**Background**

A rental firm hires out drones to mountain huts, rescue teams and survey crews who need supplies dropped where no vehicle reaches. It needs a six-rotor payload-carrying drone with a camera. Hirers are trained but not gentle: the craft is packed daily, landed hard and loaded in a hurry.

**Goals**

- Carry 8 kg and drop it in flight on the pilot's command. The usual load is three 1.25 litre bottles, each 80 mm in diameter and 290 mm long.
- Fly for 10 minutes fully loaded.
- Give at least twice the full take-off weight in short bursts, and have the lift to come down safely with one rotor stopped.
- Show the pilot everything from the horizon to straight down.
- Stow by hand, with no loose parts, within a circle of 1.05 m and a height of 600 mm.
- Let the hirer change battery packs without tools, and the firm's workshop change a broken arm in 30 minutes.

**Constraints**

- Take-off mass under 25 kg, the limit of the firm's operating class.
- At most 2.2 m across in flight, blade tips included.
- At least 70 mm between load and ground when landed.
- Landings and gusts of 3 g.
- Outdoor use from 0 to 50 °C, with showers.
- It must take two of the firm's battery packs: 22.2 V, 22 Ah, 195 × 91 × 64 mm, 2.55 kg each.
- 600 craft a year. It is a middle-priced product: cost matters, but less than days lost to repair.
- The maker is a small drone builder with sheet-metal and machining work in house. It can't lay up composites and has no welder for thin aluminium.

## Design

## What 25 kg leaves

With 8 kg of load and 5.1 kg of packs, everything else has just under 12 kg. The design comes to an estimated 16.8 kg ready to fly, so 24.8 kg loaded, or 243 N. That sets the load cases:

- **Hover:** 243 / 6 = 40.5 N per rotor.
- **Arm proof load:** 165 N upward at a motor, 1.45 times its full thrust of 114 N.
- **Load strap:** 8 kg at 3 g on two strap ends is 118 N each; I use 120 N.
- **Landing:** 24.8 kg at 3 g on four legs is 182 N each.

## Choices that shape the craft

| Question | Option | At the brief's limits | Result |
|---|---|---|---|
| Propeller | 667 mm, motors at 766 mm radius | fills the 2.2 m; about 12 % less ideal hover power, but 114 N would take 3.1 × 667 / 584 = 3.5 N m, all of the motor's peak | rejected |
| | 584 mm, motors at 702 mm | 1.99 m across, 118 mm between tips | chosen |
| Stowing | arms fold down | the motor's edge hangs 426 mm below a hinge 415 mm above ground | rejected |
| | arms unplug | loose parts | rejected |
| | arms fold sideways by 115° | motor edges in a 0.93 m circle | chosen |
| Packs | parallel, 22 V | about 650 A at full thrust | rejected |
| | series, 44.4 V | 324 A | chosen |
| Release | servo arm holds the strap | 120 N × 10 mm = 1.2 N m, over the servo's lasting 1.05 N m | rejected |
| | servo draws a pin | the load bears on a block | chosen |

## Rotors and motors

I estimate hover at 3,700 rpm, 1.1 N m and 12 A per motor. Thrust and torque rise with speed squared: at 6,200 rpm, (6,200 / 3,700)² = 2.8, which gives 114 N and 3.1 N m. The direct-drive motor is rated at 1.6 N m lasting and 3.5 N m peak, and its controller at 80 A against 54 A drawn. No gearbox is needed.

Two 6900 bearings carry each rotor. The lower one locates it, and a circlip beneath takes the thrust. The upper one slides on a wave washer that preloads the pair, so tolerances in the stack don't load the balls.

Opposite rotors turn opposite ways. If one stops, its opposite is throttled back and the other four still balance in torque. Each then gives 61 N at about 1.65 N m, just over the lasting rating, so the pilot must land soon.

The blades pivot in their clamp. The arms fold with their propellers in line. Each propeller is then turned across its arm, and both blades swing back over it.

## Arms that lock by hand

The proof load gives 165 N × 0.38 m = 63 N m at the fold. A bought carbon tube, 30 × 27 mm, sees about 73 MPa at its rivet holes there. Inboard, an eight-sided aluminium stub sees about 84 MPa at its outer hub bolt.

A pivot pin alone would rattle loose in hire use, so the pivot has play and only guides. The tube lies between two half shells, and a threaded sleeve with a 35 mm cone squeezes them like a collet. The sleeve can run on 4.5 mm, which takes up 0.39 mm of diameter as the nylon wears. After about seven turns it leaves its thread and slides back. A clip on the next hinge holds the folded tube.

## Hub, legs and battery box

The hub is two ribbed mouldings that close on the stubs, so each half draws straight from its mould. Six spigots stop the halves sliding over each other when the arms lift.

The packs sit in a riveted box between the splayed legs, and the box braces the legs. Below its lower bolts a leg bends under 182 N × 65 mm = 12 N m. That is 43 MPa at the bolt hole of a 17.5 mm tube with a 3 mm wall.

The packs slide in from the rear, under a hoop and against rubber stops. One strap and a door with two thumb screws hold them.

## Holding and dropping the load

A foam cradle under the box has three vees. The middle one is 15 mm lower, so a strap across all three bottles presses that one home too. Four bars at the box's sides catch a load that shifts.

One strap end is fixed. The other has a steel ring held by a 5 mm pin. With the strap drawn to 80 N, a dry pin leaving the ring needs 0.5 × (80 + 91 + 11) = 91 N: friction at the ring and at both ends of its guide. The servo gives 1.05 N m / 10 mm = 105 N lasting and 320 N at stall. In a 3 g gust, with 120 N on the ring, the pin needs 136 N, which the servo can give only briefly.

The strap's two loose tails hang 60 mm under it, which leaves 21 mm to the ground; at 81 mm they would touch it and could snag. A smaller load would leave longer tails, so each craft needs shorter release straps, with rings of their own, to be changed by hand. They aren't in the model yet.

## Materials and processes

| Pieces | Material | Process and what it asks |
|---|---|---|
| Hub halves, belly cover, hinges, leg sockets, skid tees, blades | PA6-GF30 | moulded; draft, ribs, slides for the hinges |
| Canopy; stowage clips; collars; lenses | ASA; PA6; TPU; PC | moulded |
| Arm stubs, lock sleeves | 6063-T6 | sawn from extrusion; sleeves turned |
| Legs, skids | 6061-T6 | sawn from tube, drilled |
| Motor pods, pod covers | A380 | die cast; 3,600 of each a year |
| Motor bases, bells, propeller clamps, latch block | 6061-T6 | turned or milled from bar |
| Motor shafts | stainless 420 | turned, hardened, ground |
| Spacers, blade bushes, release pin, antenna mast | stainless 303 | turned |
| Box, hoop, door tab, servo shelf | 5052-H32, 1.5 mm | laser, bent, powder coated; riveted, as we can't weld it |
| Controller and clamp plates, guide bars, camera bracket | 5052-H32 | laser; bracket bent |
| Strap rings | stainless 304 | laser |
| Power board | FR4 | heavy copper, varnished |
| Cradle; gaskets, mat and pads; skid sleeves | foam; foam and EPDM; foam | moulded; die cut; cut from foam tube |
| Mast saddle | PA12 | printed; one per craft |

Bought in: arm tubes, stators, magnet rings, bearings, controllers, camera gimbal, servo, radio, antenna, plugs, fuses and straps.

## Wiring

Each pack has a keyed plug, with a 250 A fuse in the link between them. Two 6 AWG leads run through an anti-spark plug, the hard isolation outside the box, to a board in the hub with six sockets. The 250 A fuse alone would let a shorted arm burn its leads, so each socket has a 60 A fuse of its own on the board; an arm draws 54 A at most. After 10 s of full thrust the flight controller holds the total to 220 A. Inside each arm the supply and signal leads share one sleeve, with 55 mm of slack for the fold.

## Assembly and service

1. Lay the stubs in the lower hub, close the upper half and bolt through. Add collars, mast saddle and inner hinges.
2. Build each arm complete with motor and controller, then join it at the pivot.
3. Fit the power board from below and the flight controller on top.
4. Add camera, legs, box, release and skids.
5. Close the canopy, then fit blades and packs.

To change an arm, the workshop opens the canopy and lifts the controller plate to reach the supply plug and signal lead, then runs the sleeve back and undoes the pivot bolt.

## Check against the brief

| Target | Verdict |
|---|---|
| 8 kg, under 25 kg | to be tested: 24.8 kg is an estimate, with less margin than its likely error |
| Drop on command | missed: the pin has 105 N against 91 N, to be tested, but the freed strap then hangs below the skids |
| 10 minutes loaded | to be tested; 80 % of 977 Wh at 3.3 kW gives 14 minutes |
| Twice the weight | met on the estimated thrust: 684 / 243 = 2.8 |
| One rotor stopped | lift met on the estimated thrust: 4 × 114 = 456 N against 243 N; control, and how long the motors bear 1.65 N m, to be tested |
| Horizon to straight down | met ahead of the craft: the camera tilts 90° each way; the box blocks the view down and aft, which stays open until the firm says whether turning the craft will do |
| 2.2 m across | met: 1.99 m |
| Stowed 1.05 m by 600 mm | met: 0.93 m by 514 mm, folded by hand with every part staying on the craft |
| 70 mm under the load | met: 80 mm to the strap; its loose tails end 21 mm above the ground |
| The firm's two packs, changed without tools | met: they fit under the hoop, and plugs, strap and thumb screws open by hand |
| Arm in 30 minutes | to be tested |
| 3 g landings and gusts | to be tested; in a level landing the legs see 43 MPa against a yield of about 240 MPa, but landings on one skid or with sideways drift have still to be worked out, and the moulded sockets are unproven |
| 0 to 50 °C, showers | to be tested |
| No laminating, no thin welding | met: bought carbon tubes, riveted box |
| 600 a year at a middle price | not costed; parts, tooling and labour must be priced before release |

Weak spots that remain:

- Only 0.2 kg is left under the mass limit, and the wiring alone could use it up. The first craft must be weighed complete, and any excess taken out of the craft, as the 8 kg must stay.
- The pin's lasting force margin is 15 %, and gone in a 3 g gust, so it must be kept clean, and its release tested with 120 N on the ring.
- The nylon fold shells take about 63 N m / 23 mm = 2.7 kN at each end of the cone at proof load, and may creep. As a loose arm would bring the craft down, they must be shown to hold that load at 50 °C, moist, and after many hours under the sleeve's squeeze and hover thrust.
- After a drop the whole strap hangs more than 0.2 m below the skids, where it could snag and tip the craft. What draws it up has still to be worked out: it must hold the freed strap clear of both the ground and the rotors, and must not catch the falling load.
- The arm fuses have yet to show that they carry 54 A at 50 °C, and that they open before the arm's leads overheat. One that opens too soon stops a rotor.

The model that follows has nothing to hold the freed strap. No craft should go out on hire until it has, and the weighing, the shells' load test, the arm fuses' tests and the tests still open in the table are passed.

design.py (build123d, millimetres) builds the pieces and their assembly, and ends with product, the parts list, where each made piece names the folder of its shop programs. Its other words: bodies: what moves as one, the first standing still; joins: how the copies of a body hold; joints: a tree, each at 0 in the pose drawn; after: joints that move first; holds_by: the pair that keeps a setting, or hand, or load; stops: copies that meet at the end of a range; loops: pins that close a linkage; followers: pushed along until they touch; cables: drawn only; order: each copy with the way it comes from, and how far; show: about six seconds of the product at work; comes_out: pulls right out; along: threaded on before the wire is fixed; in_place: wound, tied or threaded where it sits; limbs: a latch, tab or flap that bends as part of its piece; yearly: how many are made in a year; spec: the ratings, loads, sizes and flows of such a product; drives: what moves each axis; tools: tool points with their payload; balances: it walks, flies, swims or balances; tolerances: datums, sizes and fits that matter, by piece. Part 1 of 4:

FILE: design.py
"""The nose with the camera points to -x. Heights count from the plane of the arms."""
import math
from functools import cache

from build123d import *


ARM_Z = 415
ARM_ANGLES = range(30, 390, 60)
MOTOR_X = 702
DRAFT = 0.6

# Hub
HUB_TOP, HUB_BOTTOM, HUB_WALL, HUB_WEB = 20, -25, 3.2, 2.2
HUB_FACE, HUB_FACE_HALF, HUB_NOSE, HUB_WAIST = 137, 26, (140, 26), (48, 109)
WELL, RING_RIB, NOSE_RIB = 64, 96, 120  # from the centre to the well's wall and to the ribs
RIB, NOSE_RIB_OFF, HUB_FILLET = 2.4, 30, 1.2  # the nose ribs turn into the rim beside the arms
SOCKET_R, SEAT_PLAY, SOCKET_PLAY, SHOULDER_FILLET = 19.6, 0.06, 0.25, 0.6
SPIGOTS = ((89, 18), (60, 68), (-60, 68), (-89, -18), (-60, -68), (60, -68))  # one between each two arms
SPIGOT_D, SPIGOT_WALL, SPIGOT_H, SPIGOT_PLAY, SPIGOT_EDGE = 12, 2, 3, 0.3, 0.5
BOSS_CORE, BOSS_TAPER = 11, 0.14
STUB_BOLTS, STUB_GRIP, WASHER_T, WASHER_SEAT = (82, 120), 37, 0.8, 10.4
CABLE_HOLES, CABLE_HOLE = ((128, 28), (81, 88)), 8
BUFFER_AT, BELLY_SCREW_AT, BRACKET_SCREW_AT = (40, 69), (80, 13), (129, 12)
CANOPY_SCREWS = ((NOSE_RIB, 0), (32, 106))

# Canopy
GASKET, GASKET_EDGE, GASKET_WIDTH, CANOPY_Z, CANOPY_WALL, SEAL_T = 3, 0.3, 3.5, 22, 2, 0.5
SCREW_WELL, SCREW_WELL_WALL, CANOPY_FILLET, GATE_TAB = 8.8, 1.6, 0.8, (3, 14, 1.8)  # the tab's reach, width and thickness
SKIRT = ((0, 0.997), (9, 0.975), (16, 0.9), (25, 0.62))  # height, share of the hub's outline
DOME = ((-132, 24, 10), (-118, 46, 26), (-95, 66, 37), (-60, 84, 46), (-20, 92, 51), (20, 92, 52), (60, 84, 48), (95, 66, 39), (118, 46, 28), (132, 24, 10))  # x, half width, height
DOME_CREASES, CREASE_R = ((1, 0), (0.84, 0.58), (0.66, 0.72), (0.54, 0.9)), 2  # shares of width and height; the radius of all creases

# Belly cover, power board and flight controller
BELLY_FLOOR, BELLY_WALL, GROMMET_HOLE, BELLY_GASKET, BELLY_GASKET_SEAT, WEEP_AT = -40, 2, 30, 1.5, 1, (-40, 0)
BOARD_Z, BOARD_T, BOARD_FLAT, BOARD_SCREW_R, BOARD_SCREW_ANGLES, BOARD_SCREW_HOLE = -31.5, 2, 58, 56, (0, 120, 240), 3.2
PLUG_R, PLUG_PITCH, SOCKET_H, PLUG_H, INLET_Y, INLET_HOLE, OUTLET_AT, OUTLET_PITCH = 45, 7.2, 15, 8, 7, 5.5, (-50, 0), 4.8
ARM_FUSE, ARM_FUSE_R = (12, 8, 6), 29  # between the battery leads and the arm sockets
BUFFER_H, DECK_T, DECK_WAIST = 10, 1.52, 27
DECK_Z = HUB_TOP + BUFFER_H
CONTROLLER, POWER_MODULE, POWER_MODULE_Y = (52, 42, 17), (40, 24, 11), 42

# Arms and folds; x counts from the hub's centre for the stub and collar, from the fold's joint face for the hinge and sleeve
STUB_FLATS, STUB_WALL, STUB_START, STUB_END = 32, 1.8, 67, 308
COLLAR_X, COLLAR_LENGTH, COLLAR_RIBS = 137.2, 10, 8
FOLD_X, PIVOT, FOLD_ANGLE, PIVOT_D = 322, (-9, 27), 115, 5
FITTING_START, HINGE_BOLT_X, HINGE_RIVET_X, HINGE_GRIP = -56, -47, -25, 38.6
KNUCKLE_R, KNUCKLE_HALF, EAR_T, EAR_PLAY, FORK_ROOT, KNUCKLE_PLAY = 6.5, 12, 4.2, 0.2, 4, 0.3
WAFFLE_X, WAFFLE_PITCH, WAFFLE_CELL, HINGE_FILLET = -25, 5.4, 3.7, 0.9
TONGUE, TONGUE_ROOT_R, TONGUE_TIP_R, TONGUE_GAP, JOINT_DRAFT, WIRE_WAY_R = 44, 19.6, 18.1, 0.8, 1, 14.3
HINGE_NECK_R, HINGE_WAY_R, HINGE_WEB, HINGE_HOLE = 18.5, 15.2, 2, 19  # the web holds the harness in a grommet; its hole passes the XT60
TUBE_RIVET_X, TUBE_RIVET_R, TUBE_RIVET_ANGLE = 17, 17.4, 55
SLEEVE_X, SLEEVE_LENGTH, SLEEVE_R, SLEEVE_MOUTH, SLEEVE_THREAD, SLEEVE_PITCH, SLEEVE_TRAVEL = 9, 57, 21.2, 0.5, 36, 2, 36
SLEEVE_BARS, SLEEVE_BAR, SLEEVE_WAIST, SLEEVE_BEAD = 6, (0.9, 7, 43), 0.6, 3  # a bar's height, width and length
THREAD_START, FITTING_END, SLEEVE_RELIEF = 48, 66, 44  # the sleeve can run on 4.5, which takes up 0.39 on the cone's diameter
LOCK_RING_X, LOCK_RING, LOCK_GROOVE = 46.5, (34, 1.5), 2.1  # the O-ring that brakes the sleeve: bore and cord
HARNESS_D, HARNESS_OFF, COIL_X, COIL_R, COIL_PITCH, COIL_TURNS = 9, 8.1, -340, 8.8, 80, 3  # its slack for the fold snakes along the arm tube's wall
TUBE_D, TUBE_BORE, TUBE_START, TUBE_PLAY = 30, 27, 1.5, 0.1
CLIP_ALONG, CLIP_T, CLIP_WIDTH, CLIP_WALL, CLIP_MOUTH, CLIP_ROOT, CLIP_RIVETS, FIN_T, FIN_HALF, FIN_ROOT = 271, 4, 12, 3.4, 25.6, (-16, 5), ((-33, 6), (-33, -6)), 3.6, 12, -68

# Rotor drive; x counts from the motor's axis
POD_R, POD_WALL, POD_BOTTOM, POD_TOP, POD_DECK, POD_GATE = 37.5, 2.5, -8, 11.5, (6, 9), (8, 2)
NECK_START, NECK_END, TUBE_END, NECK_R, BAND_R, NECK_BORE = -84, -39.5, -42, 17.2, 18, 30.163  # 1 3/16 inch
NECK_BANDS, NECK_RIVETS, NECK_RIVET_ANGLE = ((-84, -62), (-57, -51), (-46, -39.5)), (-77, -68), 35
POD_WAY, POD_WAY_DRAFT = (22, 12, 3), 3  # for the harness and its plug
COVER_SCREW_R, COVER_SCREW_ANGLES, BASE_SCREW_R = 31.5, (0, 120, 240), 17
PHASE_R, PHASE_ANGLE, PHASE_SLOT, DECK_VENT_ANGLES, DECK_HOLE = 26, 285, (10, 22), (42, 60, 78, 162, 180, 198), 5
PHASE_PLUG_AT, PHASE_PLUG, PHASE_SOCKET, PHASE_PITCH = (0, 13, -2), (10, 20, 8), 14, 5.8  # MR60
DRAIN_R, DRAIN_ANGLES, DRAIN_D = 32.5, (133, 227), 3
COVER_T, COVER_FIN, LENS_X, LENS, LENS_WALL = 2.4, 3.6, -32.5, (13, 35, 12.5), 1.5
BEARING_BORE, BEARING_D, BEARING_W, BEARING_RING, BEARING_Z = 10, 22, 6, 13.8, (6, 25.5)  # 6900
REGISTER, BASE_PILOT, BASE_FLANGE, BASE_POST, BASE_WAY, BASE_SEAT, LEAD_IN = 27, 26.97, 41, 27.96, 19, 21.99, 0.4
STATOR_D, STATOR_BORE, STATOR_Z, STACK, SLOTS, POLES, AIR_GAP = 62, 28, 15, 15, 24, 28, 0.4
MAGNET_T, FLUX_RING_D, BELL_SEAT, BELL_LEDGE, BELL_HOLE, BELL_BOSS = 2, 70.4, 70.46, 1.5, 10.97, (14.5, 5)
BELL_R, BELL_BOTTOM, BELL_CEILING, BELL_TOP, BELL_SEAM_Z, BELL_SEAM = 37, 12.5, 34.5, 39, 34.5, (0.9, 0.4)
VENT_R, VENT_WIDTH, VENT_SPAN, VENTS = 25, 10, 24, 6
SHAFT_END, SHAFT_SEAT, SHAFT_HEAD, SHAFT_HEAD_H, SHAFT_PLAY = 3.3, 11, 15, 2.5, 0.02
SPACER_D, SPACER_BORE, SPACER_STEP, SLINGER_D = 13.5, 10.2, 0.8, 16
FLOATING_SEAT, WAVE_WASHER = 22.01, (21.5, 17, 0.3, 1)  # the middle of 22 H7; the washer's outside, bore, sheet and working height
CIRCLIP_GROOVE, CIRCLIP_SLOT = 9.6, 1.1  # DIN 471
ESC_TERMINAL_X, ESC_TOP = -22, -2

# Propeller 23 x 8.8 inch
BLADE_PIVOT, BLADE_ROOT_R, BLADE_T, BLADE_SEAT, BLADE_BOSS, BLADE_PLAY, BLADE_EDGE = 25, 12, 4.5, 9, 23.4, 0.2, 0.8
CLAMP_BASE, CLAMP_POST, CLAMP_POST_HALF, CLAMP_HALF, CLAMP_END, CLAMP_SCREW, CLAMP_SEAT, CLAMP_PLATE_T = 8.5, 9, 12.3, 12, 23, 8.2, 7.5, 3.04
BUSH_D, BUSH_PLAY, BUSH_BORE, BUSH_PILOT, END_PLAY = 8, 0.04, 4.2, 2, 0.15
RING_BORE, RING_CORD, RING_GROOVE, EYE_CORE = 14, 1.5, (2, 1.05), 3.6  # the blade's friction ring is squeezed by a fifth
BUSH_LENGTH = BUSH_PILOT + END_PLAY + BLADE_SEAT
BLADE_Z = BELL_TOP + CLAMP_BASE + END_PLAY + BLADE_SEAT / 2
BLADE_ROWS = (  # from the pivot, leading edge, chord, pitch angle, thickness, rise
    (8, 11, 22, 0, 4, 0), (22, 12.5, 27, 4, 4.4, 0), (40, 14.5, 36, 16, 4.5, 0), (63, 18, 48, 21, 4.2, 0.5), (93, 19, 51, 17, 4, 1.5),
    (132, 17, 46, 12.8, 3.5, 3.5), (177, 14, 38, 10, 2.9, 6), (222, 10, 29, 8.2, 2.3, 9.5), (252, 6, 21, 7.3, 1.8, 12), (267, 1, 11, 7, 1.4, 13.5))
AEROFOIL = ((0, 0, 0), (0.04, 0.5, 0.08), (0.15, 0.86, 0.2), (0.33, 1, 0.38), (0.55, 0.9, 0.57), (0.78, 0.64, 0.77), (0.95, 0.36, 0.93), (1, 0, 1))  # shares of chord, thickness and skin
ROTOR_ANGLES = (-15, -15, 15, 8, -53, -57)

# Landing gear
LEG_X, LEG_D, LEG_WALL, SKID_WALL, SPLAY, SKID_Y, SKID_Z = 52, 17.462, 3, 2.5, 16, 197, -400  # 11/16 inch tube
LEG_BORE, LEG_SEAT, LEG_SOCKET, LEG_SOCKET_R, LEG_PIN = 17.5, 6, 47, 11.8, 21  # down the leg from the hub
LEG_FLANGE, LEG_SCREW = (44, 26, 3.5), (16, 7.5)
TEE_R, TEE_BORE, TEE_HALF, TEE_TOP, TEE_SEAT, TEE_SCREW, TEE_GRIP, TEE_SLIT = 11.6, 17.6, 12, 34, 11, (14.3, 26), 10, 2.4
SKID_LENGTH, SKID_X, PAD_D, PAD_BORE, PAD_LENGTH = 414, -15, 30, 16.5, 120

# Battery box
SHEET, BEND_R, EDGE_BREAK = 1.52, 1.6, 0.25
BOX_FRONT, BOX_REAR, BOX_TOP, BOX_BOTTOM = -102, 112, -86, -203
BOX_BOLTS, LIP, LIP_HALF, LIP_RIVETS, LIP_RIVET_Z, HOOD_FLANGE = (-103, -172), 18, 116, range(-105, 106, 42), -192, 28
DOOR_BOLT, DOOR_FLANGE, DOOR_PLAY, DOOR_CLINCH_HOLE = (98, -154), 24, 0.5, 4.2
TAB_Z, TAB_WIDTH, TAB_REACH, TAB_LIP, TAB_FOOT, TAB_RIVET = -166, 60, 14, 12, 18, (12, 11)  # the door's pull tab
LEAD_D, LEAD_Z, LEAD_Y, LEAD_NOTCH = 7.5, -195, -106, (22, 14)  # 6 AWG; both leads leave through one notch beside the packs
TIE_AT, TIE_ANGLE, TIE_SLOT = (44, -38), 130, 8.4
PACK_PLUG_AT, FUSE, FUSE_X, SENSOR, SENSOR_X, SENSOR_LEAD_AT, UNIT_FOOT = (42, 63), (30, 66, 22), -9, (28, 12, 26), -50, (-61, 26), 2  # under the roof
PACK, PACK_X, PACK_STRAP_X, WEBBING, WEBBING_T = (195, 91, 64), 5, 75, 20, 1.2
HOOP_X, HOOP_WIDTH, HOOP_PLAY, HOOP_FOOT, HOOP_RIVET, HOOP_LIP, HOOP_LIP_ANGLE, LINER_T = -70, 26, 1.5, 124, (7, 118), 10, 30, 1
PACK_PAD, DOOR_PAD_T, PACK_PAD_Y, PACK_PAD_Z = (50, 25, 8), 10, 58, -166
MAT, MAT_T, MAT_CORNER = (185, 176), 2, 8
CLINCH_HOLE, SIDE_SEAM, SIDE_SLOTS, SIDE_SLOT_Z = 5.4, 2.5, (-29, -15, -1), -120

# Cargo, cradle and release
CRADLE, CRADLE_X, CRADLE_DEPTH, CRADLE_KEEL = (142, 224), -9, 38, 62
BOTTLE_R, BOTTLE_PITCH, BOTTLE_Z, BOTTLE_DROP, BOTTLE_BASE, BOTTLE_LENGTH = 40, 81, -273, 15, 138, 290  # the middle one lies lower, so that the strap presses it home
GUIDE_X, GUIDE_Z, GUIDE_LENGTH, GUIDE_WIDTH, GUIDE_T, GUIDE_HOLES = 68.5, -185, 70, 13, 4.76, (22, 44)
SHELF_Z, SHELF_EDGE, SHELF_SPAN, SHELF_FLANGE, SHELF_RIVETS = -175, -178, (-30, 34), 20, (-22, 26)
SERVO, SERVO_AT, SERVO_SHAFT, SERVO_HOLES, SERVO_EAR_T, SERVO_UP = (40.4, 20, 36.7), (7.5, -163.5), 10.1, (49.5, 10), 2.5, 10  # the standard servo case
CRANK, CRANK_SWING, CRANK_Z = 10, 25, 13.6
PIN_X, PIN_HEIGHT, PIN_D, PIN_TIP, PIN_HEAD, PIN_LENGTH, PIN_SLOT, PIN_SLOT_R, PIN_PLAY, PIN_POINT = -2, 22.1, 5, -129, 9, 35, (4.6, 3.1), 1.3, 0.06, 1.2
LATCH_WIDTH, LATCH_HEIGHT, LATCH_CORNER, LATCH_Y, LATCH_SLOT, LATCH_LEAD_IN, LATCH_SCREW = 18, 28, 2, (-152.6, -128.5), (13.2, 4.2), 0.7, (5, -145)
RING_Y, RING_T, RING_LENGTH, RING_WIDTH, RING_SHOULDER, RING_BAR = -135, 1.9, 60, 12, 20, 5
BUCKLE, BUCKLE_SLOTS = (28, 38, 4), (6, 13.5)
MAIN_PLUG_AT, MAIN_PLUG_LEAN, MAIN_PLUG, MAIN_PLUG_PITCH, MAIN_PLUG_CUP = (142, -103, -136), 24, (27, 14, 27), 13, 4
STRAP_TAIL = 60  # hangs under the strap, clear of the ground

# Camera, antenna and radio
CAMERA_AT, CAMERA, ROLL_RISE, PAN_X, PAN_Z, GIMBAL_TOP = (-219, 0, -80), (46, 42, 73), 40, -190, -20, 6
GIMBAL_MOTOR_D, GIMBAL_MOTOR_H, ROLL_MOTOR_AT, FORK_HALF = 26, 14, 47, 23
GIMBAL_SCREW, BRACKET_HALF, BRACKET_RISER, BRACKET_END, BRACKET_T = (0, 15), 22, -145, -212, 3.04
MAST_X, MAST_D, MAST_FOOT, MAST_TOP, MAST_THREAD, MAST_PITCH, MAST_POINT, ANTENNA_R = 166, 4, 20, 89, 8, 0.7, 0.5, 28
SADDLE_TOP, SADDLE_LENGTH, SADDLE_SCREW_Z, SADDLE_GRIP = 28, 16, -24, 10
RECEIVER_X, RECEIVER, AERIAL_SOCKET, AERIAL_Y, AERIAL_LENGTH = 235, (16, 26, 36), (3, 10), 23, 100

MIN = (Align.CENTER, Align.CENTER, Align.MIN)
MAX = (Align.CENTER, Align.CENTER, Align.MAX)


def sin(angle):
    return math.sin(math.radians(angle))


def cos(angle):
    return math.cos(math.radians(angle))


def tan(angle):
    return math.tan(math.radians(angle))


def polar(radius, angle, across=0):
    return (radius * cos(angle) - across * sin(angle), radius * sin(angle) + across * cos(angle))


def quad(*points):
    """The points and their mirror images in x and y."""
    return list(dict.fromkeys((sx * x, sy * y) for x, y in points for sx in (1, -1) for sy in (1, -1)))


def facing(point, way):
    return Plane(origin=point, z_dir=way).location


def outline(points, plane=Plane.XY):
    """The face within the corners, looking along the plane's normal."""
    points = list(points)
    area = sum(a[0] * b[1] - a[1] * b[0] for a, b in zip(points, points[1:] + points[:1]))
    return Face(Wire.make_polygon([plane.from_local_coords(p) for p in points[::1 if area > 0 else -1]]))


def inset(points, by):
    """The corners of a counter-clockwise outline, moved in."""
    corners = [Vector(*p) for p in points]
    inward = [Vector(a.Y - b.Y, b.X - a.X).normalized() for a, b in zip(corners, corners[1:] + corners[:1])]
    return [tuple(p + (m + n) * by / (1 + m.dot(n)))[:2] for p, m, n in zip(corners, inward[-1:] + inward, inward)]


def regular(flats, sides, turn=0):
    return [polar(flats / 2 / cos(180 / sides), turn + (k + 0.5) * 360 / sides) for k in range(sides)]


def strip(points, thickness, radius, plane):
    """The section of a bent strip along its middle line; radius is the inner one, or a list of one for each bend."""
    corners, sides = [Vector(*p) for p in points], []
    ways = [(b - a).normalized() for a, b in zip(corners, corners[1:])]
    left = [Vector(-w.Y, w.X) for w in ways]
    for off in (thickness / 2, -thickness / 2):
        here, edges = corners[0] + left[0] * off, []
        for k, corner in enumerate(corners[1:-1]):
            hand, middle = math.copysign(1, ways[k].cross(ways[k + 1]).Z), (left[k] + left[k + 1]).normalized()
            bend = hand * ((radius[k] if isinstance(radius, list) else radius) + thickness / 2)
            centre, r = corner + middle * bend / middle.dot(left[k]), bend - off
            edges += [Edge.make_line(here, centre - left[k] * r), Edge.make_three_point_arc(centre - left[k] * r, centre - middle * r, here := centre - left[k + 1] * r)]
        sides += [*edges, Edge.make_line(here, corners[-1] + left[-1] * off)]
    ends = [Edge.make_line(p + n * thickness / 2, p - n * thickness / 2) for p, n in ((corners[0], left[0]), (corners[-1], left[-1]))]
    return plane * Face(Wire(sides + ends))


def corners_of(part, least, hollow):
    """The edges at which two faces meet in a hollow or an outside corner, and turn by more than least degrees."""
    seen, corners = {}, ShapeList()
    for face in part.faces():
        for edge in face.edges().filter_by(lambda e: e.length > 0.001):
            normal = face.normal_at(edge @ 0.5)
            other = seen.setdefault(edge, normal)
            if normal.get_angle(other) > least and (normal.cross(other).dot(edge % 0.5) < 0) == hollow:
                corners.append(edge)
    return corners


def inside_corners(part, least=50):
    return corners_of(part, least, True)


def round_well(d, depth, radius, draft=DRAFT):
    """The room of a moulded blind hole that opens upward from its rounded floor on z = 0."""
    with BuildPart() as well:
        Cone(d / 2, d / 2 + depth * tan(draft), depth, align=MIN)
        fillet(well.faces().sort_by(Axis.Z)[0].edges(), radius)
    return well.part


def leg_y(z):
    return SKID_Y - (z - SKID_Z) * tan(SPLAY)


def box_y(z, depth=0):
    """Half width of the battery box, whose sides lie against the legs; depth: under its skin."""
    return leg_y(z) - (LEG_D / 2 + depth) / cos(SPLAY)


def on_box(x, z, side, out=0):
    """A place on the box's side, its z axis pointing outward and its x axis along the box."""
    return Plane((x, side * box_y(z), z), (-side, 0, 0), (0, side * cos(SPLAY), sin(SPLAY))).offset(out).location


HUB_QUARTER = [HUB_NOSE, polar(HUB_FACE, 30, -HUB_FACE_HALF), polar(HUB_FACE, 30, HUB_FACE_HALF), HUB_WAIST, (HUB_FACE_HALF, HUB_FACE)]
HUB_HALF = HUB_QUARTER + [(-x, y) for x, y in HUB_QUARTER[::-1]]
HUB_OUTLINE = HUB_HALF + [(-x, -y) for x, y in HUB_HALF]
HUB_BOLTS = [polar(x, a) for a in ARM_ANGLES for x in STUB_BOLTS]
LEG_TOP_Y = leg_y(HUB_BOTTOM)
LEG_SPAN = (HUB_BOTTOM - SKID_Z) / cos(SPLAY)
LEG_LENGTH = LEG_SPAN - LEG_SEAT - TEE_SEAT
LEG_BOLTS = [(HUB_BOTTOM - z) / cos(SPLAY) for z in BOX_BOLTS]
LEG_SCREWS = quad(*[(LEG_X + x, LEG_TOP_Y + y) for x, y in quad(LEG_SCREW)])
LEG_FLANGE_PLANE = Plane.XY.rotated((-SPLAY, 0, 0))  # the hub's underside, seen from the leg socket
TUBE_LENGTH = MOTOR_X + TUBE_END - FOLD_X - TUBE_START
NECK_RIVET_PLACES = [facing((x, s * BAND_R * cos(NECK_RIVET_ANGLE), BAND_R * sin(NECK_RIVET_ANGLE)), (0, s * cos(NECK_RIVET_ANGLE), sin(NECK_RIVET_ANGLE))) for x in NECK_RIVETS for s in (1, -1)]
TUBE_RIVET_PLACES = [facing((TUBE_RIVET_X, *polar(TUBE_RIVET_R, a)), (0, *polar(1, a))) for a in (TUBE_RIVET_ANGLE, -TUBE_RIVET_ANGLE)]
FOLDED = Rot(0, 0, -60) * Pos(FOLD_X + PIVOT[0], PIVOT[1]) * Rot(0, 0, FOLD_ANGLE)  # the neighbour's folded arm
CLIP_PLANE = Plane((FOLDED * Pos(CLIP_ALONG, -PIVOT[1])).position - (FOLD_X, 0, 0), polar(1, FOLD_ANGLE - 150), polar(-1, FOLD_ANGLE - 60))
CRANK_SHUT = 180 - CRANK_SWING
CRANK_AT = (SERVO_AT[0] - CRANK * cos(CRANK_SWING), SERVO_AT[1] + CRANK * sin(CRANK_SWING))
PIN_TRAVEL = 2 * CRANK * sin(CRANK_SWING)
SERVO_MIDDLE = SERVO[0] / 2 - SERVO_SHAFT
SERVO_SCREWS = [(SERVO_AT[0] + SERVO_MIDDLE + s * SERVO_HOLES[0] / 2, SERVO_AT[1] + s * SERVO_HOLES[1] / 2) for s in (-1, 1)]
SKID_RIVETS = [x - SKID_X for x in (-LEG_X, LEG_X)]
TIE_PLACE = Pos(*TIE_AT, BOX_TOP) * Rot(0, 0, TIE_ANGLE)
LATCH_SCREWS = [(PIN_X + s * LATCH_SCREW[0], LATCH_SCREW[1]) for s in (-1, 1)]
PIN_Z = SHELF_Z + PIN_HEIGHT
SHELF_RIVET_Z = SHELF_Z + 0.6 * SHELF_FLANGE
ANCHOR = on_box(PIN_X, PIN_Z, 1)
DOOR_LOW = BOX_BOTTOM + SHEET + 0.5
PACK_Z = BOX_BOTTOM + SHEET + MAT_T
PACK_Y = PACK[1] / 2 + 0.5
PACK_STRAP_Y = PACK_Y + PACK[1] / 2 + WEBBING_T / 2
PACK_TOP = PACK_Z + PACK[2]
ROOF = BOX_TOP - SHEET
UNIT_Z = ROOF - UNIT_FOOT - MAIN_PLUG[1] / 2  # the leads' height under the roof
PACK_PLUGS = [Plane((PACK_PLUG_AT[0], s * PACK_PLUG_AT[1], UNIT_Z), (0, 1, 0), (1, 0, 0)).location for s in (-1, 1)]
SOCKET_EARS, FUSE_EARS, SENSOR_EARS = quad((0, MAIN_PLUG[0] / 2 + 5)), quad((FUSE[0] / 2 + 5, 0)), quad((0, SENSOR[1] / 2 + 5))
CUP_Z = MAIN_PLUG[2] - MAIN_PLUG_CUP
SOCKET_X = PACK_PLUG_AT[0] - MAIN_PLUG[2] / 2
ROOF_RIVETS = [(x + u, y + v) for x, y, ears in ((SOCKET_X, -PACK_PLUG_AT[1], SOCKET_EARS), (SOCKET_X, PACK_PLUG_AT[1], SOCKET_EARS), (FUSE_X, 0, FUSE_EARS), (SENSOR_X, 0, SENSOR_EARS)) for u, v in ears]
HOOP_RIVETS = [(HOOP_X + x, y) for x, y in quad(HOOP_RIVET)]
TAB_PLACES = [facing((BOX_REAR, s * TAB_RIVET[0], TAB_Z + TAB_RIVET[1]), (1, 0, 0)) for s in (-1, 1)]
BOTTLE_AXES = [(-BOTTLE_PITCH, BOTTLE_Z), (0, BOTTLE_Z - BOTTLE_DROP), (BOTTLE_PITCH, BOTTLE_Z)]
SPACER_H = BELL_CEILING - BEARING_Z[1] - BEARING_W
WAVE_WASHER_Z = BEARING_Z[1] - WAVE_WASHER[3]
HINGE_SHOULDER = STUB_END - FOLD_X + SHOULDER_FILLET
BOSS_TOP = BELL_TOP + BELL_BOSS[1]
BASE_TOP = BEARING_Z[1] + BEARING_W
MAGNET_TOP = STATOR_Z + STACK + 0.5
CIRCLIP_TOP = BEARING_Z[0] + 0.1  # the clip, 1 thick, bears on the far flank of its groove
PIN_SHANK, PIN_SLOT_AT = PIN_TIP - LATCH_Y[0], PIN_TIP - CRANK_AT[1]
BOARD_SCREWS = [polar(BOARD_SCREW_R, a) for a in BOARD_SCREW_ANGLES]
COVER_SCREWS = [polar(COVER_SCREW_R, a) for a in COVER_SCREW_ANGLES]
BASE_SCREWS = [polar(BASE_SCREW_R, a) for a in range(45, 360, 90)]
BRACKET_SCREWS = [p for p in quad(BRACKET_SCREW_AT) if p[0] < 0]
GIMBAL_SCREWS = [(PAN_X + x, y) for x, y in quad(GIMBAL_SCREW)]


# Hub and canopy

def hub_pockets(side, bosses):
    """The rooms between rim, well, ribs, arm sockets and bosses, with their corners rounded. They run out past the rim."""
    depth, ring = 3 - HUB_BOTTOM, regular(2 * RING_RIB, 6, 30)
    ribs = [(polar(WELL, a), polar(HUB_NOSE[0] - 1.5 if a % 180 == 0 else 119.5, a)) for a in range(0, 360, 60)]
    ribs += zip(ring, ring[1:] + ring[:1])
    inner, outer = [[(NOSE_RIB + w, ((NOSE_RIB + w) * sin(30) - NOSE_RIB_OFF - w) / cos(30)), polar(HUB_FACE - 2, 30, -NOSE_RIB_OFF - w)] for w in (RIB / 2, -RIB / 2)]
    half = inner + outer[::-1]
    noses = [outline([(s * x, y) for x, y in half] + [(s * x, -y) for x, y in half[::-1]]) for s in (1, -1)]
    with BuildPart() as room:
        loft([outline(inset(HUB_OUTLINE, HUB_WALL - z * tan(DRAFT)), Plane.XY.offset(side * z)) for z in (HUB_WEB, depth)], ruled=True)
        extrude([outline(regular(2 * (WELL + HUB_WALL), 6, 30)), *[rib(a, b, RIB) for a, b in ribs], *noses], side * depth, taper=DRAFT, mode=Mode.SUBTRACT)
        with Locations(*[Rot(0, 0, a) * facing((WELL, 0, 0), (1, 0, 0)) for a in ARM_ANGLES]):
            Cylinder(SOCKET_R, HUB_FACE - WELL - 1, align=MIN, mode=Mode.SUBTRACT)
        for places, radius in bosses:
            with Locations(*[facing(p, (0, 0, side)) for p in places]):
                Cone(radius, radius - depth * tan(DRAFT), depth, align=MIN, mode=Mode.SUBTRACT)
    return [pocket.fillet(HUB_FILLET, pocket.edges().filter_by(lambda e: abs(e.center().Z) < depth - 0.1)) for pocket in room.solids()]


def hub_half(height):
    """From the joint face on z = 0, before its pockets. The hub is split there, so that each half draws straight"""
    side = math.copysign(1, height)
    with BuildPart() as hub:
        extrude(outline(HUB_OUTLINE), height, taper=DRAFT)
        loft([outline(regular(2 * (WELL + 0.2 + abs(z) * tan(DRAFT)), 6, 30), Plane.XY.offset(z)) for z in (0, height)], ruled=True, mode=Mode.SUBTRACT)  # the well
        fillet(inside_corners(hub.part), HUB_FILLET)
        add([Rot(0, 0, a) * stub_seat() for a in ARM_ANGLES], mode=Mode.SUBTRACT)
        with Locations(*[facing((*p, side * STUB_GRIP / 2), (0, 0, side)) for p in HUB_BOLTS]):  # seats for the washers
            add(round_well(WASHER_SEAT, abs(height), HUB_FILLET / 2), mode=Mode.SUBTRACT)
        for places, d in ((HUB_BOLTS, 4.3), (quad(*CABLE_HOLES), CABLE_HOLE)):
            with Locations(*[facing(p, (0, 0, side)) for p in places]):
                Cylinder(d / 2, abs(height), align=MIN, mode=Mode.SUBTRACT)
    return hub.part


def make_upper_hub():
    with BuildPart() as hub:
        add(hub_half(HUB_TOP))
        with Locations(*[(*p, HUB_TOP) for p in quad(*CANOPY_SCREWS)]):  # the canopy's seats, which set the gasket's squeeze
            Cone(6.4, 4.4, CANOPY_Z - HUB_TOP, align=MIN)
        for places, top, d, depth in ((quad(BUFFER_AT), HUB_TOP, 5, 8), (quad(*CANOPY_SCREWS), CANOPY_Z, 4, 5)):  # for heat-set inserts
            with Locations(*[(*p, top) for p in places]):
                Cylinder(d / 2, depth, align=MAX, mode=Mode.SUBTRACT)
            with Locations(*[(*p, HUB_WEB) for p in places]):
                add(round_well(d - 0.4, (core := top - depth - HUB_WEB), HUB_FILLET, math.degrees(math.atan2(0.2, core))), mode=Mode.SUBTRACT)
        with Locations(*[facing(p, (0, 0, -1)) for p in SPIGOTS]):
            CounterSinkHole((SPIGOT_D + SPIGOT_PLAY) / 2, (SPIGOT_D + SPIGOT_PLAY) / 2 + SPIGOT_EDGE, counter_sink_angle=90)
        add(hub_pockets(1, ((quad(BUFFER_AT), 5.2), (quad(*CANOPY_SCREWS), 4.4))), mode=Mode.SUBTRACT)
    return hub.part


def boss_core(d):
    """The room above a screw's hole in the lower hub, which runs into that hole without a step."""
    with BuildPart() as core:
        revolve(outline([(0, 0), (0, -BOSS_CORE), (d / 2 - BOSS_TAPER, -BOSS_CORE), (d / 2 + 0.35, 1.5 - BOSS_CORE), (d / 2 + 0.5, 0)], Plane.XZ), Axis.Z)
    return core.part


def hub_spigot():
    """Stands through the upper hub's web. The arms' lift would slide the hub's halves over each other; the spigots take that shear."""
    r = SPIGOT_D / 2
    with BuildPart() as spigot:
        Cylinder(r + 2 * SPIGOT_EDGE, HUB_WEB / 2, align=MAX)
        Cone(r, r - SPIGOT_H * tan(DRAFT), SPIGOT_H, align=MIN)
        fillet(inside_corners(spigot.part), SPIGOT_EDGE)
        chamfer(spigot.faces().sort_by(Axis.Z)[-1].edges(), SPIGOT_EDGE)
        add(round_well(SPIGOT_D - 2 * SPIGOT_WALL, SPIGOT_H, HUB_FILLET), mode=Mode.SUBTRACT)
    return spigot.part


def make_lower_hub():
    small = quad(BELLY_SCREW_AT) + BRACKET_SCREWS
    with BuildPart() as hub:
        add(hub_half(HUB_BOTTOM))
        extrude(outline(regular(2 * (WELL + GASKET_WIDTH + 2), 6, 30), Plane.XY.offset(HUB_BOTTOM)), BELLY_GASKET_SEAT, taper=45, mode=Mode.SUBTRACT)  # for the belly gasket
        for places, d in ((LEG_SCREWS, 3.6), (small, 3)):  # for thread-forming screws
            with Locations(*[(*p, HUB_BOTTOM) for p in places]):
                Cone(d / 2, d / 2 - BOSS_TAPER, -HUB_BOTTOM - BOSS_CORE, align=MIN, mode=Mode.SUBTRACT)
            with Locations(*places):
                add(boss_core(d), mode=Mode.SUBTRACT)
        with Locations(*SPIGOTS):
            add(hub_spigot())
        add(hub_pockets(-1, ((LEG_SCREWS, 4.4), (small, 3.6))), mode=Mode.SUBTRACT)
    return hub.part


def rib(start, end, width):
    a, b = Vector(*start), Vector(*end)
    side = Vector(a.Y - b.Y, b.X - a.X).normalized() * width / 2
    return outline([tuple(p)[:2] for p in (a - side, b - side, b + side, a + side)])


def stub_seat():
    """The eight-sided seat of a stub in the hub, eased at the joint face, and the wire way behind its rounded shoulder."""
    corners, eased, shoulder = regular(STUB_FLATS + SEAT_PLAY, 8), STUB_FLATS / 2 + 0.4, STUB_START - SHOULDER_FILLET
    with BuildPart() as core:
        extrude(outline([(eased, 0), *corners[:4], (-eased, 0), *corners[4:]], Plane.YZ.offset(shoulder)), HUB_FACE - shoulder + 3)
        fillet(core.faces().sort_by(Axis.X)[0].edges(), SHOULDER_FILLET)
        with BuildSketch(Plane.YZ.offset(STUB_START)):
            Circle(WIRE_WAY_R)
        extrude(amount=WELL - STUB_START - 3)
    return core.part


def dome_section(x, half, height, floor, radius):
    right = [Vector(x, half * w, height * h if h else floor) for w, h in DOME_CREASES]
    left = [Vector(x, -p.Y, p.Z) for p in right[::-1]]
    corners = left + right
    section = Wire([*(Edge.make_line(a, b) for a, b in zip(corners, corners[1:])), Edge.make_three_point_arc(right[-1], (x, 0, height), left[0])])
    return section.fillet_2d(radius, section.vertices().sort_by(Axis.Z)[2:])


@cache
def canopy_body(wall=0):
    """The canopy's outer shape: a faceted skirt under a creased dome. With wall, the room inside."""
    levels = [(z - wall * lean, share - wall * side / 122) for (z, share), lean, side in zip(SKIRT, (0.5, 0.6, 0.92, 1), (0.9, 0.85, 0.4, 0.2))]
    rows, radius = [], CREASE_R - wall / 2
    for k, (x, half, height) in enumerate(DOME):
        before, after = DOME[max(k - 1, 0)], DOME[min(k + 1, len(DOME) - 1)]
        slope = math.atan2(after[2] - before[2], after[0] - before[0])
        rows.append(dome_section(x + wall * math.sin(slope), half - 1.1 * wall, height - 1.1 * wall * math.cos(slope), 3 - wall, radius))
    with BuildPart() as body:
        for z, share in levels:
            with BuildSketch(Plane.XY.offset(z)) as level:
                add(outline([(x * share, y * share) for x, y in HUB_OUTLINE]))
                fillet(level.vertices(), radius)
        loft(ruled=True)
        fillet(body.edges().filter_by(lambda e: (e @ 0).Z > 1 and abs((e @ 1).Z - (e @ 0).Z) < 0.01), radius)
        add(Solid.make_loft(rows))
    return body.part


def screw_wells(wall):
    """Tapered wells for the canopy's screws; with wall, their outsides."""
    grown = wall * SCREW_WELL_WALL / CANOPY_WALL
    with BuildPart() as wells:
        with Locations(*[(*p, CANOPY_WALL - wall) for p in quad(*CANOPY_SCREWS)]):
            add(round_well(SCREW_WELL + 2 * grown, 40, CANOPY_FILLET + grown / 2))
    return wells.part


def make_canopy():
    tail = HUB_NOSE[0] * SKIRT[0][1]
    with BuildPart() as canopy:
        add(canopy_body())
        with BuildSketch():  # carries the gate, clear of the gasket and of the skin that shows
            with Locations((tail, 0)):
                RectangleRounded(2 * GATE_TAB[0], GATE_TAB[1], 1)
        extrude(amount=GATE_TAB[2], taper=2)
        fillet(inside_corners(canopy.part, 15), CANOPY_FILLET)  # the dome's foot and the tab's root
        add(canopy_body(CANOPY_WALL) - screw_wells(CANOPY_WALL), mode=Mode.SUBTRACT)
        fillet(inside_corners(canopy.part).filter_by(lambda e: min(math.dist(tuple(e @ 0.5)[:2], p) for p in quad(*CANOPY_SCREWS)) < SCREW_WELL), CANOPY_FILLET)  # the wells' roots
        add(screw_wells(0), mode=Mode.SUBTRACT)
        with Locations(*quad(*CANOPY_SCREWS)):
            Hole(1.8, 2 * CANOPY_WALL)
    return canopy.part


def make_canopy_gasket():
    with BuildPart() as gasket:
        extrude(outline(inset(HUB_OUTLINE, GASKET_EDGE)), GASKET)
        extrude(outline(inset(HUB_OUTLINE, GASKET_EDGE + GASKET_WIDTH)), GASKET, mode=Mode.SUBTRACT)
    return gasket.part


def make_belly_cover():
    """A tray under the well that carries the power board; its rim lies on z = 0."""
    floor = BELLY_FLOOR - HUB_BOTTOM
    with BuildPart() as cover:
        extrude(outline(regular(2 * (WELL + HUB_WALL), 6, 30)), floor, taper=10)
        with BuildSketch():  # screw lugs
            RectangleRounded(2 * BELLY_SCREW_AT[0] + 12, 2 * BELLY_SCREW_AT[1] + 12, 6)
        extrude(amount=-3)
        extrude(outline(regular(2 * (WELL + HUB_WALL - BELLY_WALL), 6, 30)), floor + BELLY_WALL, taper=10, mode=Mode.SUBTRACT)
        with Locations(*[(*p, floor + BELLY_WALL) for p in BOARD_SCREWS]):
            Cone(3.3, 3.1, BOARD_Z - BELLY_FLOOR - BELLY_WALL, align=MIN)
        fillet(inside_corners(cover.part), BELLY_WALL / 2)
        fillet(cover.faces().sort_by(Axis.Z)[0].edges(), 1.5 * BELLY_WALL)
        with Locations(*BOARD_SCREWS):
            Hole(1.2)
        with Locations(*quad(BELLY_SCREW_AT)):
            Hole(1.9)
        Hole(GROMMET_HOLE / 2)
        with Locations(WEEP_AT):  # lets condensed water out
            Hole(1)
    return cover.part


def make_belly_gasket():
    with BuildPart() as gasket:
        extrude(outline(regular(2 * (WELL + GASKET_WIDTH), 6, 30)), BELLY_GASKET)
        extrude(outline(regular(2 * WELL, 6, 30)), BELLY_GASKET, mode=Mode.SUBTRACT)
    return gasket.part


def make_power_board():
    with BuildPart() as board:
        with BuildSketch():
            Polygon(*regular(2 * BOARD_FLAT, 6, 30), align=None)
            with Locations(*BOARD_SCREWS):
                Circle(BOARD_SCREW_HOLE / 2, mode=Mode.SUBTRACT)
            with Locations(*[polar(PLUG_R, a, s * PLUG_PITCH / 2) for a in ARM_ANGLES for s in (1, -1)]):  # for the sockets' pins
                Circle(2.25, mode=Mode.SUBTRACT)
            with Locations(*quad((0, INLET_Y))):  # for the battery leads
                Circle(INLET_HOLE / 2, mode=Mode.SUBTRACT)
        extrude(amount=BOARD_T)
    return board.part


def make_controller_plate():
    with BuildPart() as plate:
        with BuildSketch() as flat:
            Rectangle(2 * DECK_WAIST, 2 * BUFFER_AT[1])
            with Locations((0, BUFFER_AT[1]), (0, -BUFFER_AT[1])):
                SlotCenterToCenter(2 * BUFFER_AT[0], 14)
            fillet(flat.vertices().filter_by(lambda v: abs(abs(v.X) - DECK_WAIST) < 0.01), 6)
            with Locations(*quad(BUFFER_AT)):
                Circle(2.25, mode=Mode.SUBTRACT)
            with Locations((0, -POWER_MODULE_Y)):
                RectangleRounded(32, 24, 6, mode=Mode.SUBTRACT)
        extrude(amount=DECK_T)
    return plate.part


# Arms

def make_arm_stub():
    with BuildPart() as stub:
        with BuildSketch(Plane.YZ) as section:
            Polygon(*regular(STUB_FLATS, 8), align=None)
            Polygon(*regular(STUB_FLATS - 2 * STUB_WALL, 8), align=None, mode=Mode.SUBTRACT)
        extrude(amount=STUB_END - STUB_START)
        with Locations(*[(x - STUB_START, 0, 0) for x in STUB_BOLTS]):
            Hole(2.1)
        with Locations(facing((FOLD_X + HINGE_BOLT_X - STUB_START, 0, 0), (0, 1, 0))):
            Hole(2.1)
        with Locations(facing((FOLD_X + HINGE_RIVET_X - STUB_START, 0, 0), (0, -1, 0))):
            Cylinder(2.05, STUB_FLATS, align=MIN, mode=Mode.SUBTRACT)
    return stub.part


def make_stub_collar():
    with BuildPart() as collar:
        revolve(outline([(0, 0), (20.6, 0), (20.3, COLLAR_LENGTH - 3), (18.6, COLLAR_LENGTH), (0, COLLAR_LENGTH)], Plane.XZ), Axis.Z)
        for k in range(COLLAR_RIBS):
            add(extrude(outline([(18, 0), (21.8, 0), (21.5, COLLAR_LENGTH - 4), (18, COLLAR_LENGTH)], Plane.XZ), 1, both=True).rotate(Axis.Z, k * 360 / COLLAR_RIBS))
        extrude(outline(regular(STUB_FLATS - 0.5, 8)), COLLAR_LENGTH, mode=Mode.SUBTRACT)  # stretched over the stub
    return collar.part


def joint_side(hand):
    """The room beside a hinge's half shell: 1 for the inner hinge's tongue, -1 for the outer hinge. A gap is left between the shells, so that the sleeve can squeeze them."""
    edge, lean = -hand * TONGUE_GAP / 2, tan(JOINT_DRAFT)
    if hand > 0:
        return outline([(-edge * lean, edge), (TONGUE + 1, edge), (TONGUE + 1, 25), (-25 * lean, 25)])
    return outline([(0, edge + TONGUE * lean), (TONGUE + 0.5, edge), (TONGUE + 0.5, -25), (0, -25)])


def tongue_seat():
    """The half round in which the arm tube lies."""
    seat = (TUBE_D + TUBE_PLAY) / 2
    with BuildPart() as core:
        revolve(outline([(-1, 0), (-1, seat), (TONGUE - 0.5, seat), (TONGUE, seat + 0.5), (TONGUE, 0)]), Axis.X)
        split(bisect_by=Plane((0, 0, 0), z_dir=polar(1, JOINT_DRAFT)))
    return core.part


def waffle_cells():
    """The rooms between the knuckle's ribs, rounded all round down to the socket's wall."""
    with BuildPart() as cells:
        with BuildSketch(Plane.XZ.offset(-PIVOT[1] - KNUCKLE_R)):
            with Locations((WAFFLE_X, 0)):
                with GridLocations(WAFFLE_PITCH, WAFFLE_PITCH, 4, 4):
                    Rectangle(WAFFLE_CELL, WAFFLE_CELL)
        extrude(amount=20, taper=DRAFT)
        Cylinder(SOCKET_R + 0.1, -2 * FITTING_START, rotation=(0, 90, 0), mode=Mode.SUBTRACT)
        fillet(cells.edges().filter_by(lambda e: e.center().Y < PIVOT[1] + KNUCKLE_R - 0.1), HINGE_FILLET)
    return cells.part


def clip_fin():
    """The fin for the stowage clip, with its root on the hinge's neck."""
    with BuildPart() as fin:
        extrude(rib(*[tuple(CLIP_PLANE.from_local_coords((x, 0, -FIN_T / 2)))[:2] for x in (FIN_ROOT, CLIP_RIVETS[0][0] + 6)], FIN_T), FIN_HALF, taper=DRAFT)
        with Locations(facing((0, 0, 0), (-1, 0, 0))):
            Cylinder(HINGE_NECK_R, -FITTING_START, align=MIN)
        split(bisect_by=Plane.XY)
        fillet(inside_corners(fin.part, 30), FIN_T / 6)
        mirror(about=Plane.XY)
    return fin.part


def stub_socket():
    """The room for the stub and its epoxy in the inner hinge, with rounded corners and shoulder."""
    with BuildPart() as socket:
        loft([outline(regular(STUB_FLATS + SOCKET_PLAY + 2 * (HINGE_SHOULDER - x) * tan(DRAFT), 8), Plane.YZ.offset(x)) for x in (HINGE_SHOULDER, FITTING_START)], ruled=True)
        fillet(socket.edges().filter_by(lambda e: e.length > STUB_FLATS), HINGE_FILLET)
        fillet(socket.faces().sort_by(Axis.X)[-1].edges(), SHOULDER_FILLET)
    return socket.part

def make_inner_hinge(drilled=True):
    """Its tongue cradles the arm tube and takes the arm's moment as a couple along the cone; the pivot, with play in the knuckle, only guides the fold."""
    stub_end = STUB_END - FOLD_X
    with BuildPart() as hinge:
        for height in (KNUCKLE_HALF, -KNUCKLE_HALF):  # knuckle and its gusset
            extrude(outline([(WAFFLE_X - 12, 10), (WAFFLE_X + 12, 10), (WAFFLE_X + 12, PIVOT[1] + 5), (WAFFLE_X + 8, PIVOT[1] + 5), (WAFFLE_X - 12, 24)]), height, taper=DRAFT)
            extrude(outline([(WAFFLE_X + 10, 10), (PIVOT[0] + 1.5, 10), (PIVOT[0] + 1.5, PIVOT[1]), (WAFFLE_X + 10, PIVOT[1])]), height / 8)
            with Locations(facing(PIVOT, (0, 0, height))):
                Cone(KNUCKLE_R, KNUCKLE_R - KNUCKLE_HALF * tan(DRAFT), KNUCKLE_HALF, align=MIN)
        revolve(outline([(FITTING_START, 0), (FITTING_START, SOCKET_R), (stub_end + 1, SOCKET_R), (stub_end + 4, HINGE_NECK_R), (-3, HINGE_NECK_R), (-0.5, TONGUE_ROOT_R),
                         (SLEEVE_X, TONGUE_ROOT_R), (TONGUE, TONGUE_TIP_R), (TONGUE, 0)]), Axis.X)
        fillet(inside_corners(hinge.part).filter_by(lambda e: e.center().X < stub_end), HINGE_FILLET)  # the gusset's root
        fillet(inside_corners(hinge.part, 100).filter_by(lambda e: e.length > KNUCKLE_HALF / 2), HINGE_FILLET)  # between gusset and eye
        add(clip_fin())
        extrude(joint_side(1), 20, both=True, mode=Mode.SUBTRACT)
        add(tongue_seat(), mode=Mode.SUBTRACT)
        fillet(inside_corners(hinge.part).filter_by(lambda e: abs(e.center().X) < 0.5), HINGE_FILLET)  # the tongue's root
        beside = rib(*[tuple(CLIP_PLANE.from_local_coords((0, 0, z)))[:2] for z in (-60, 0)], 2 * BAND_R)  # the neighbour's folded arm passes the tongue's tip
        extrude(beside, 20, both=True, taper=-JOINT_DRAFT, mode=Mode.SUBTRACT)
        for x, s in ((HINGE_BOLT_X, 1), (HINGE_BOLT_X, -1), (HINGE_RIVET_X, -1)):  # seats for nut, bolt and rivet
            with Locations(facing((x, s * HINGE_GRIP / 2, 0), (0, s, 0))):
                Cone(5.5, 4.5, 1, align=MAX)
            extrude(outline([(x + along, s * (HINGE_GRIP / 2 + up)) for along, up in ((-4.5, 0), (4.5, 0), (6.5, 1), (-6.5, 1))]), 4.5, both=True, mode=Mode.SUBTRACT)
        add(stub_socket(), mode=Mode.SUBTRACT)
        with Locations(facing((-HINGE_WEB, 0, 0), (-1, 0, 0))):
            add(round_well(2 * HINGE_WAY_R - 0.3, -HINGE_WEB - stub_end, HINGE_WEB / 2), mode=Mode.SUBTRACT)
            Cylinder(HINGE_HOLE / 2, HINGE_WEB + 1, align=MAX, mode=Mode.SUBTRACT)
        with Locations(facing(PIVOT, (0, 0, 1)), facing(PIVOT, (0, 0, -1))):  # cored for the drill
            Cone(PIVOT_D / 2 - 0.3, PIVOT_D / 2 - 0.1, KNUCKLE_HALF, align=MIN, mode=Mode.SUBTRACT)
        for place, d, depth in inner_hinge_holes() * drilled:
            with Locations(place):
                Cylinder(d / 2, depth, align=MAX, mode=Mode.SUBTRACT)
        add(waffle_cells(), mode=Mode.SUBTRACT)
    return hinge.part


def inner_hinge_holes():
    """Place, diameter and depth of the holes that are drilled."""
    return [(facing((HINGE_BOLT_X, -HINGE_GRIP / 2, 0), (0, -1, 0)), 4.3, HINGE_GRIP + 0.5), (facing((HINGE_RIVET_X, -HINGE_GRIP / 2, 0), (0, -1, 0)), 4.1, 8),
            (Pos(*PIVOT, KNUCKLE_HALF), PIVOT_D + KNUCKLE_PLAY, 2 * KNUCKLE_HALF + 1), *[(CLIP_PLANE.location * Pos(*p), 3.3, FIN_T + 2) for p in CLIP_RIVETS]]


def make_outer_hinge(drilled=True):
    """A half shell, bonded and riveted to the arm tube, which runs through it up to the joint face."""
    ear, seat, crest, root = KNUCKLE_HALF + EAR_PLAY, (TUBE_D + TUBE_PLAY) / 2, SLEEVE_THREAD / 2, LOCK_RING[0] / 2
    cheek = [(0, 4), (FORK_ROOT, 4), (FORK_ROOT, 21), (0, 27)]
    groove = [(LOCK_RING_X + s * LOCK_GROOVE / 2, r) for s, r in ((-1, crest), (-1, root), (1, root), (1, crest))] * drilled
    with BuildPart() as hinge:
        revolve(outline([(0, 0), (0, TONGUE_ROOT_R), (SLEEVE_X, TONGUE_ROOT_R), (TONGUE, TONGUE_TIP_R), (TONGUE + 0.5, crest), *groove, (FITTING_END - 0.6, crest), (FITTING_END, crest - 0.6), (FITTING_END, 0)]), Axis.X)
        for height in (ear + EAR_T, -ear - EAR_T):  # root of the fork
            loft([outline([(x - lean * (x > 0), y - lean * (y > 10)) for x, y in cheek], Plane.XY.offset(z)) for z, lean in ((0, 0), (height, 0.3))], ruled=True)
        with BuildSketch(Plane.XY.offset(ear), Plane.XY.offset(-ear - EAR_T)):  # its ears
            with Locations(PIVOT):
                Circle(KNUCKLE_R + 0.5)
            Polygon((0, 15.5), (0, PIVOT[1] - 0.3), (PIVOT[0] + 4, PIVOT[1] + 5), (PIVOT[0] - 3, PIVOT[1] - 6), align=None)
        extrude(amount=EAR_T)
        extrude(joint_side(-1), 20, both=True, mode=Mode.SUBTRACT)
        lip = TUBE_BORE / 2 - 0.3  # the tube's shoulder keeps the harness off its sawn edge
        revolve(outline([(0, 0), (0, lip + 0.8), (0.8, lip), (TUBE_START, lip), (TUBE_START, seat), (FITTING_END - 10, seat), (FITTING_END - 0.4, seat + 0.1), (FITTING_END, seat + 0.5), (FITTING_END, 0)]), Axis.X, mode=Mode.SUBTRACT)
        with Locations(*TUBE_RIVET_PLACES):  # the rivets' heads lie under the cone
            Cone(3.6, 6.3, 3, align=MIN, mode=Mode.SUBTRACT)
            if drilled:
                Cylinder(1.65, 8, mode=Mode.SUBTRACT)
        with Locations(PIVOT):
            Hole(PIVOT_D / 2 + 0.05)
    return hinge.part


def sleeve_section():
    """The outline of the sleeve's extrusion, with its grip bars."""
    with BuildSketch() as section:
        Circle(SLEEVE_R)
        with PolarLocations(SLEEVE_R, SLEEVE_BARS):
            Rectangle(2 * SLEEVE_BAR[0], SLEEVE_BAR[1])
    return section.sketch


def sleeve_turned():
    """Radius and height along the outside, where it is turned: from the outer end over bead and waist to the bars."""
    waist, bead = SLEEVE_R - SLEEVE_WAIST, SLEEVE_LENGTH - SLEEVE_BEAD
    return [(SLEEVE_R - 1, SLEEVE_LENGTH), (SLEEVE_R, SLEEVE_LENGTH - 1), (SLEEVE_R, bead), (waist, bead - 1.5), (waist, SLEEVE_BAR[2] + 2), (waist + 2, SLEEVE_BAR[2])]


def sleeve_bore():
    """Radius and height from the mouth along the cone and the O-ring's land."""
    return [(TONGUE_ROOT_R + 0.4, 0), (TONGUE_ROOT_R, SLEEVE_MOUTH), (TONGUE_TIP_R, TONGUE - SLEEVE_X + SLEEVE_MOUTH), (TONGUE_TIP_R, SLEEVE_RELIEF)]


def make_lock_sleeve():
    """Its cone squeezes both half shells onto the arm tube, like a collet's nut. The mouth lies on z = 0."""
    with BuildPart() as sleeve:
        extrude(sleeve_section(), SLEEVE_LENGTH)
        revolve(outline([*sleeve_turned(), (SLEEVE_R + 3, SLEEVE_BAR[2]), (SLEEVE_R + 3, SLEEVE_LENGTH)], Plane.XZ), Axis.Z, mode=Mode.SUBTRACT)
        revolve(outline([(0, 0), *sleeve_bore(), (SLEEVE_THREAD / 2, SLEEVE_RELIEF), (SLEEVE_THREAD / 2, SLEEVE_LENGTH), (0, SLEEVE_LENGTH)], Plane.XZ), Axis.Z, mode=Mode.SUBTRACT)
    return sleeve.part


def make_stowage_clip():
    """Holds the neighbour's folded tube, whose axis is z, with about 30 N; each jaw springs back 2.2."""
    jaw, middle = TUBE_D / 2 + CLIP_WALL, Plane.XY.offset(CLIP_T / 2)
    with BuildPart() as clip:
        with BuildSketch() as foot:
            half = [(CLIP_RIVETS[0][0] - 5.5, FIN_HALF), (CLIP_RIVETS[0][0] + 7, FIN_HALF), (CLIP_ROOT[0] - 3, CLIP_ROOT[1] - 0.5), (CLIP_ROOT[0], CLIP_ROOT[1] - 0.5)]
            Polygon(*[(x, -y) for x, y in half], *half[::-1], align=None)
            fillet(foot.vertices().group_by(Axis.X)[0], 3)
            with Locations(*CLIP_RIVETS):
                Circle(1.65, mode=Mode.SUBTRACT)
        extrude(amount=CLIP_T)
        draft = CLIP_WIDTH / 2 * tan(DRAFT)
        with Locations(middle.location, (-middle).location):  # jaws
            Cone(jaw, jaw - draft, CLIP_WIDTH / 2, align=MIN)
            Cone(TUBE_D / 2, TUBE_D / 2 + draft, CLIP_WIDTH / 2, align=MIN, mode=Mode.SUBTRACT)
        with BuildSketch(middle) as mouth:  # with its lead-in
            half = [(0, CLIP_MOUTH / 2), (8, CLIP_MOUTH / 2), (12, CLIP_MOUTH / 2 + 1.7), (12, jaw + 1), (jaw + 1, jaw + 1)]
            Polygon(*[(x, -y) for x, y in half], *half[::-1], align=None)
        extrude(amount=CLIP_WIDTH / 2, both=True, taper=-DRAFT, mode=Mode.SUBTRACT)
    return clip.part


# Rotor drive

def pod_core(machined):
    """The tube's seat and the wire way into the pod."""
    r, (mouth, floor) = NECK_BORE / 2, (0, 0) if machined else (0.25, 1)
    with BuildPart() as core:
        revolve(outline([(NECK_START, 0), (NECK_START, r + 0.6), (NECK_START + 0.6 + mouth, r - mouth), (TUBE_END, r - floor), (TUBE_END, 0)]), Axis.X)
        with BuildSketch(Plane.YZ.offset(TUBE_END)):
            RectangleRounded(*POD_WAY)
        extrude(amount=10, taper=POD_WAY_DRAFT)
    return core.part


def make_motor_pod(machined=True):
    inner, (under, deck) = POD_R - POD_WALL, POD_DECK
    with BuildPart() as pod:
        revolve(outline([(0, POD_BOTTOM), (POD_R - 0.3, POD_BOTTOM), (POD_R, 0), (POD_R - 0.4, POD_TOP), (0, POD_TOP)], Plane.XZ), Axis.Z)
        with Locations((POD_R + 0.1, 0, 0)):  # land of the gate
            Box(2, *POD_GATE, align=(Align.MAX, Align.CENTER, Align.CENTER))
        for height in (deck, POD_BOTTOM):  # bridge to the neck
            extrude(outline([(NECK_END - 1, -14), (-30, -14), (-30, 14), (NECK_END - 1, 14)]), height, taper=2)
        neck = [p for a, b in NECK_BANDS for p in ((a - 1, NECK_R), (a, BAND_R), (b, BAND_R), (b + 1, NECK_R))]
        revolve(outline([(NECK_START, 0), *neck[1:-2], (NECK_END - 1.5, BAND_R), (NECK_END, TUBE_D / 2), (NECK_END + 0.8, 0)]), Axis.X)
        revolve(outline([(0, POD_BOTTOM), (inner, POD_BOTTOM), (inner - 0.7, under - 1), (inner - 1.7, under), (0, under)], Plane.XZ), Axis.Z, mode=Mode.SUBTRACT)
        revolve(outline([(0, deck), (inner - 1.7, deck), (inner - 0.5, deck + 0.8), (inner, POD_TOP), (0, POD_TOP)], Plane.XZ), Axis.Z, mode=Mode.SUBTRACT)
        with Locations(*[(*p, POD_BOTTOM) for p in COVER_SCREWS]):
            Cone(3.1, 3.7, under - POD_BOTTOM, align=MIN)
        extrude([Pos(0, 0, under) * rib(polar(COVER_SCREW_R, a), polar(inner + 1, a), 5.5) for a in COVER_SCREW_ANGLES], POD_BOTTOM - under, taper=2.5)
        add(pod_core(machined), mode=Mode.SUBTRACT)
        with Locations((0, 0, under)):  # register for the motor base
            Cylinder(REGISTER / 2 - 0.4 * (not machined), deck - under, align=MIN, mode=Mode.SUBTRACT)
        with Locations(*[(*polar(PHASE_R, a), under) for a in DECK_VENT_ANGLES]):  # cooling air
            Cone(DECK_HOLE / 2 + 0.25, DECK_HOLE / 2, deck - under, align=MIN, mode=Mode.SUBTRACT)
        with BuildSketch(Plane.XY.offset(under)):  # passes the phase plug
            with Locations(Rot(0, 0, PHASE_ANGLE) * Pos(PHASE_R, 0)):
                RectangleRounded(*PHASE_SLOT, 3.5)
        extrude(amount=deck - under, taper=3, mode=Mode.SUBTRACT)
        if machined:
            with Locations(*BASE_SCREWS):
                Hole(1.7)
            with Locations(*[(*p, POD_BOTTOM) for p in COVER_SCREWS]):
                Cylinder(1.5, 8, align=MIN, mode=Mode.SUBTRACT)
                Cylinder(1.25, 11, align=MIN, mode=Mode.SUBTRACT)
            with Locations(*NECK_RIVET_PLACES):
                Cylinder(1.65, 12, mode=Mode.SUBTRACT)
    return pod.part
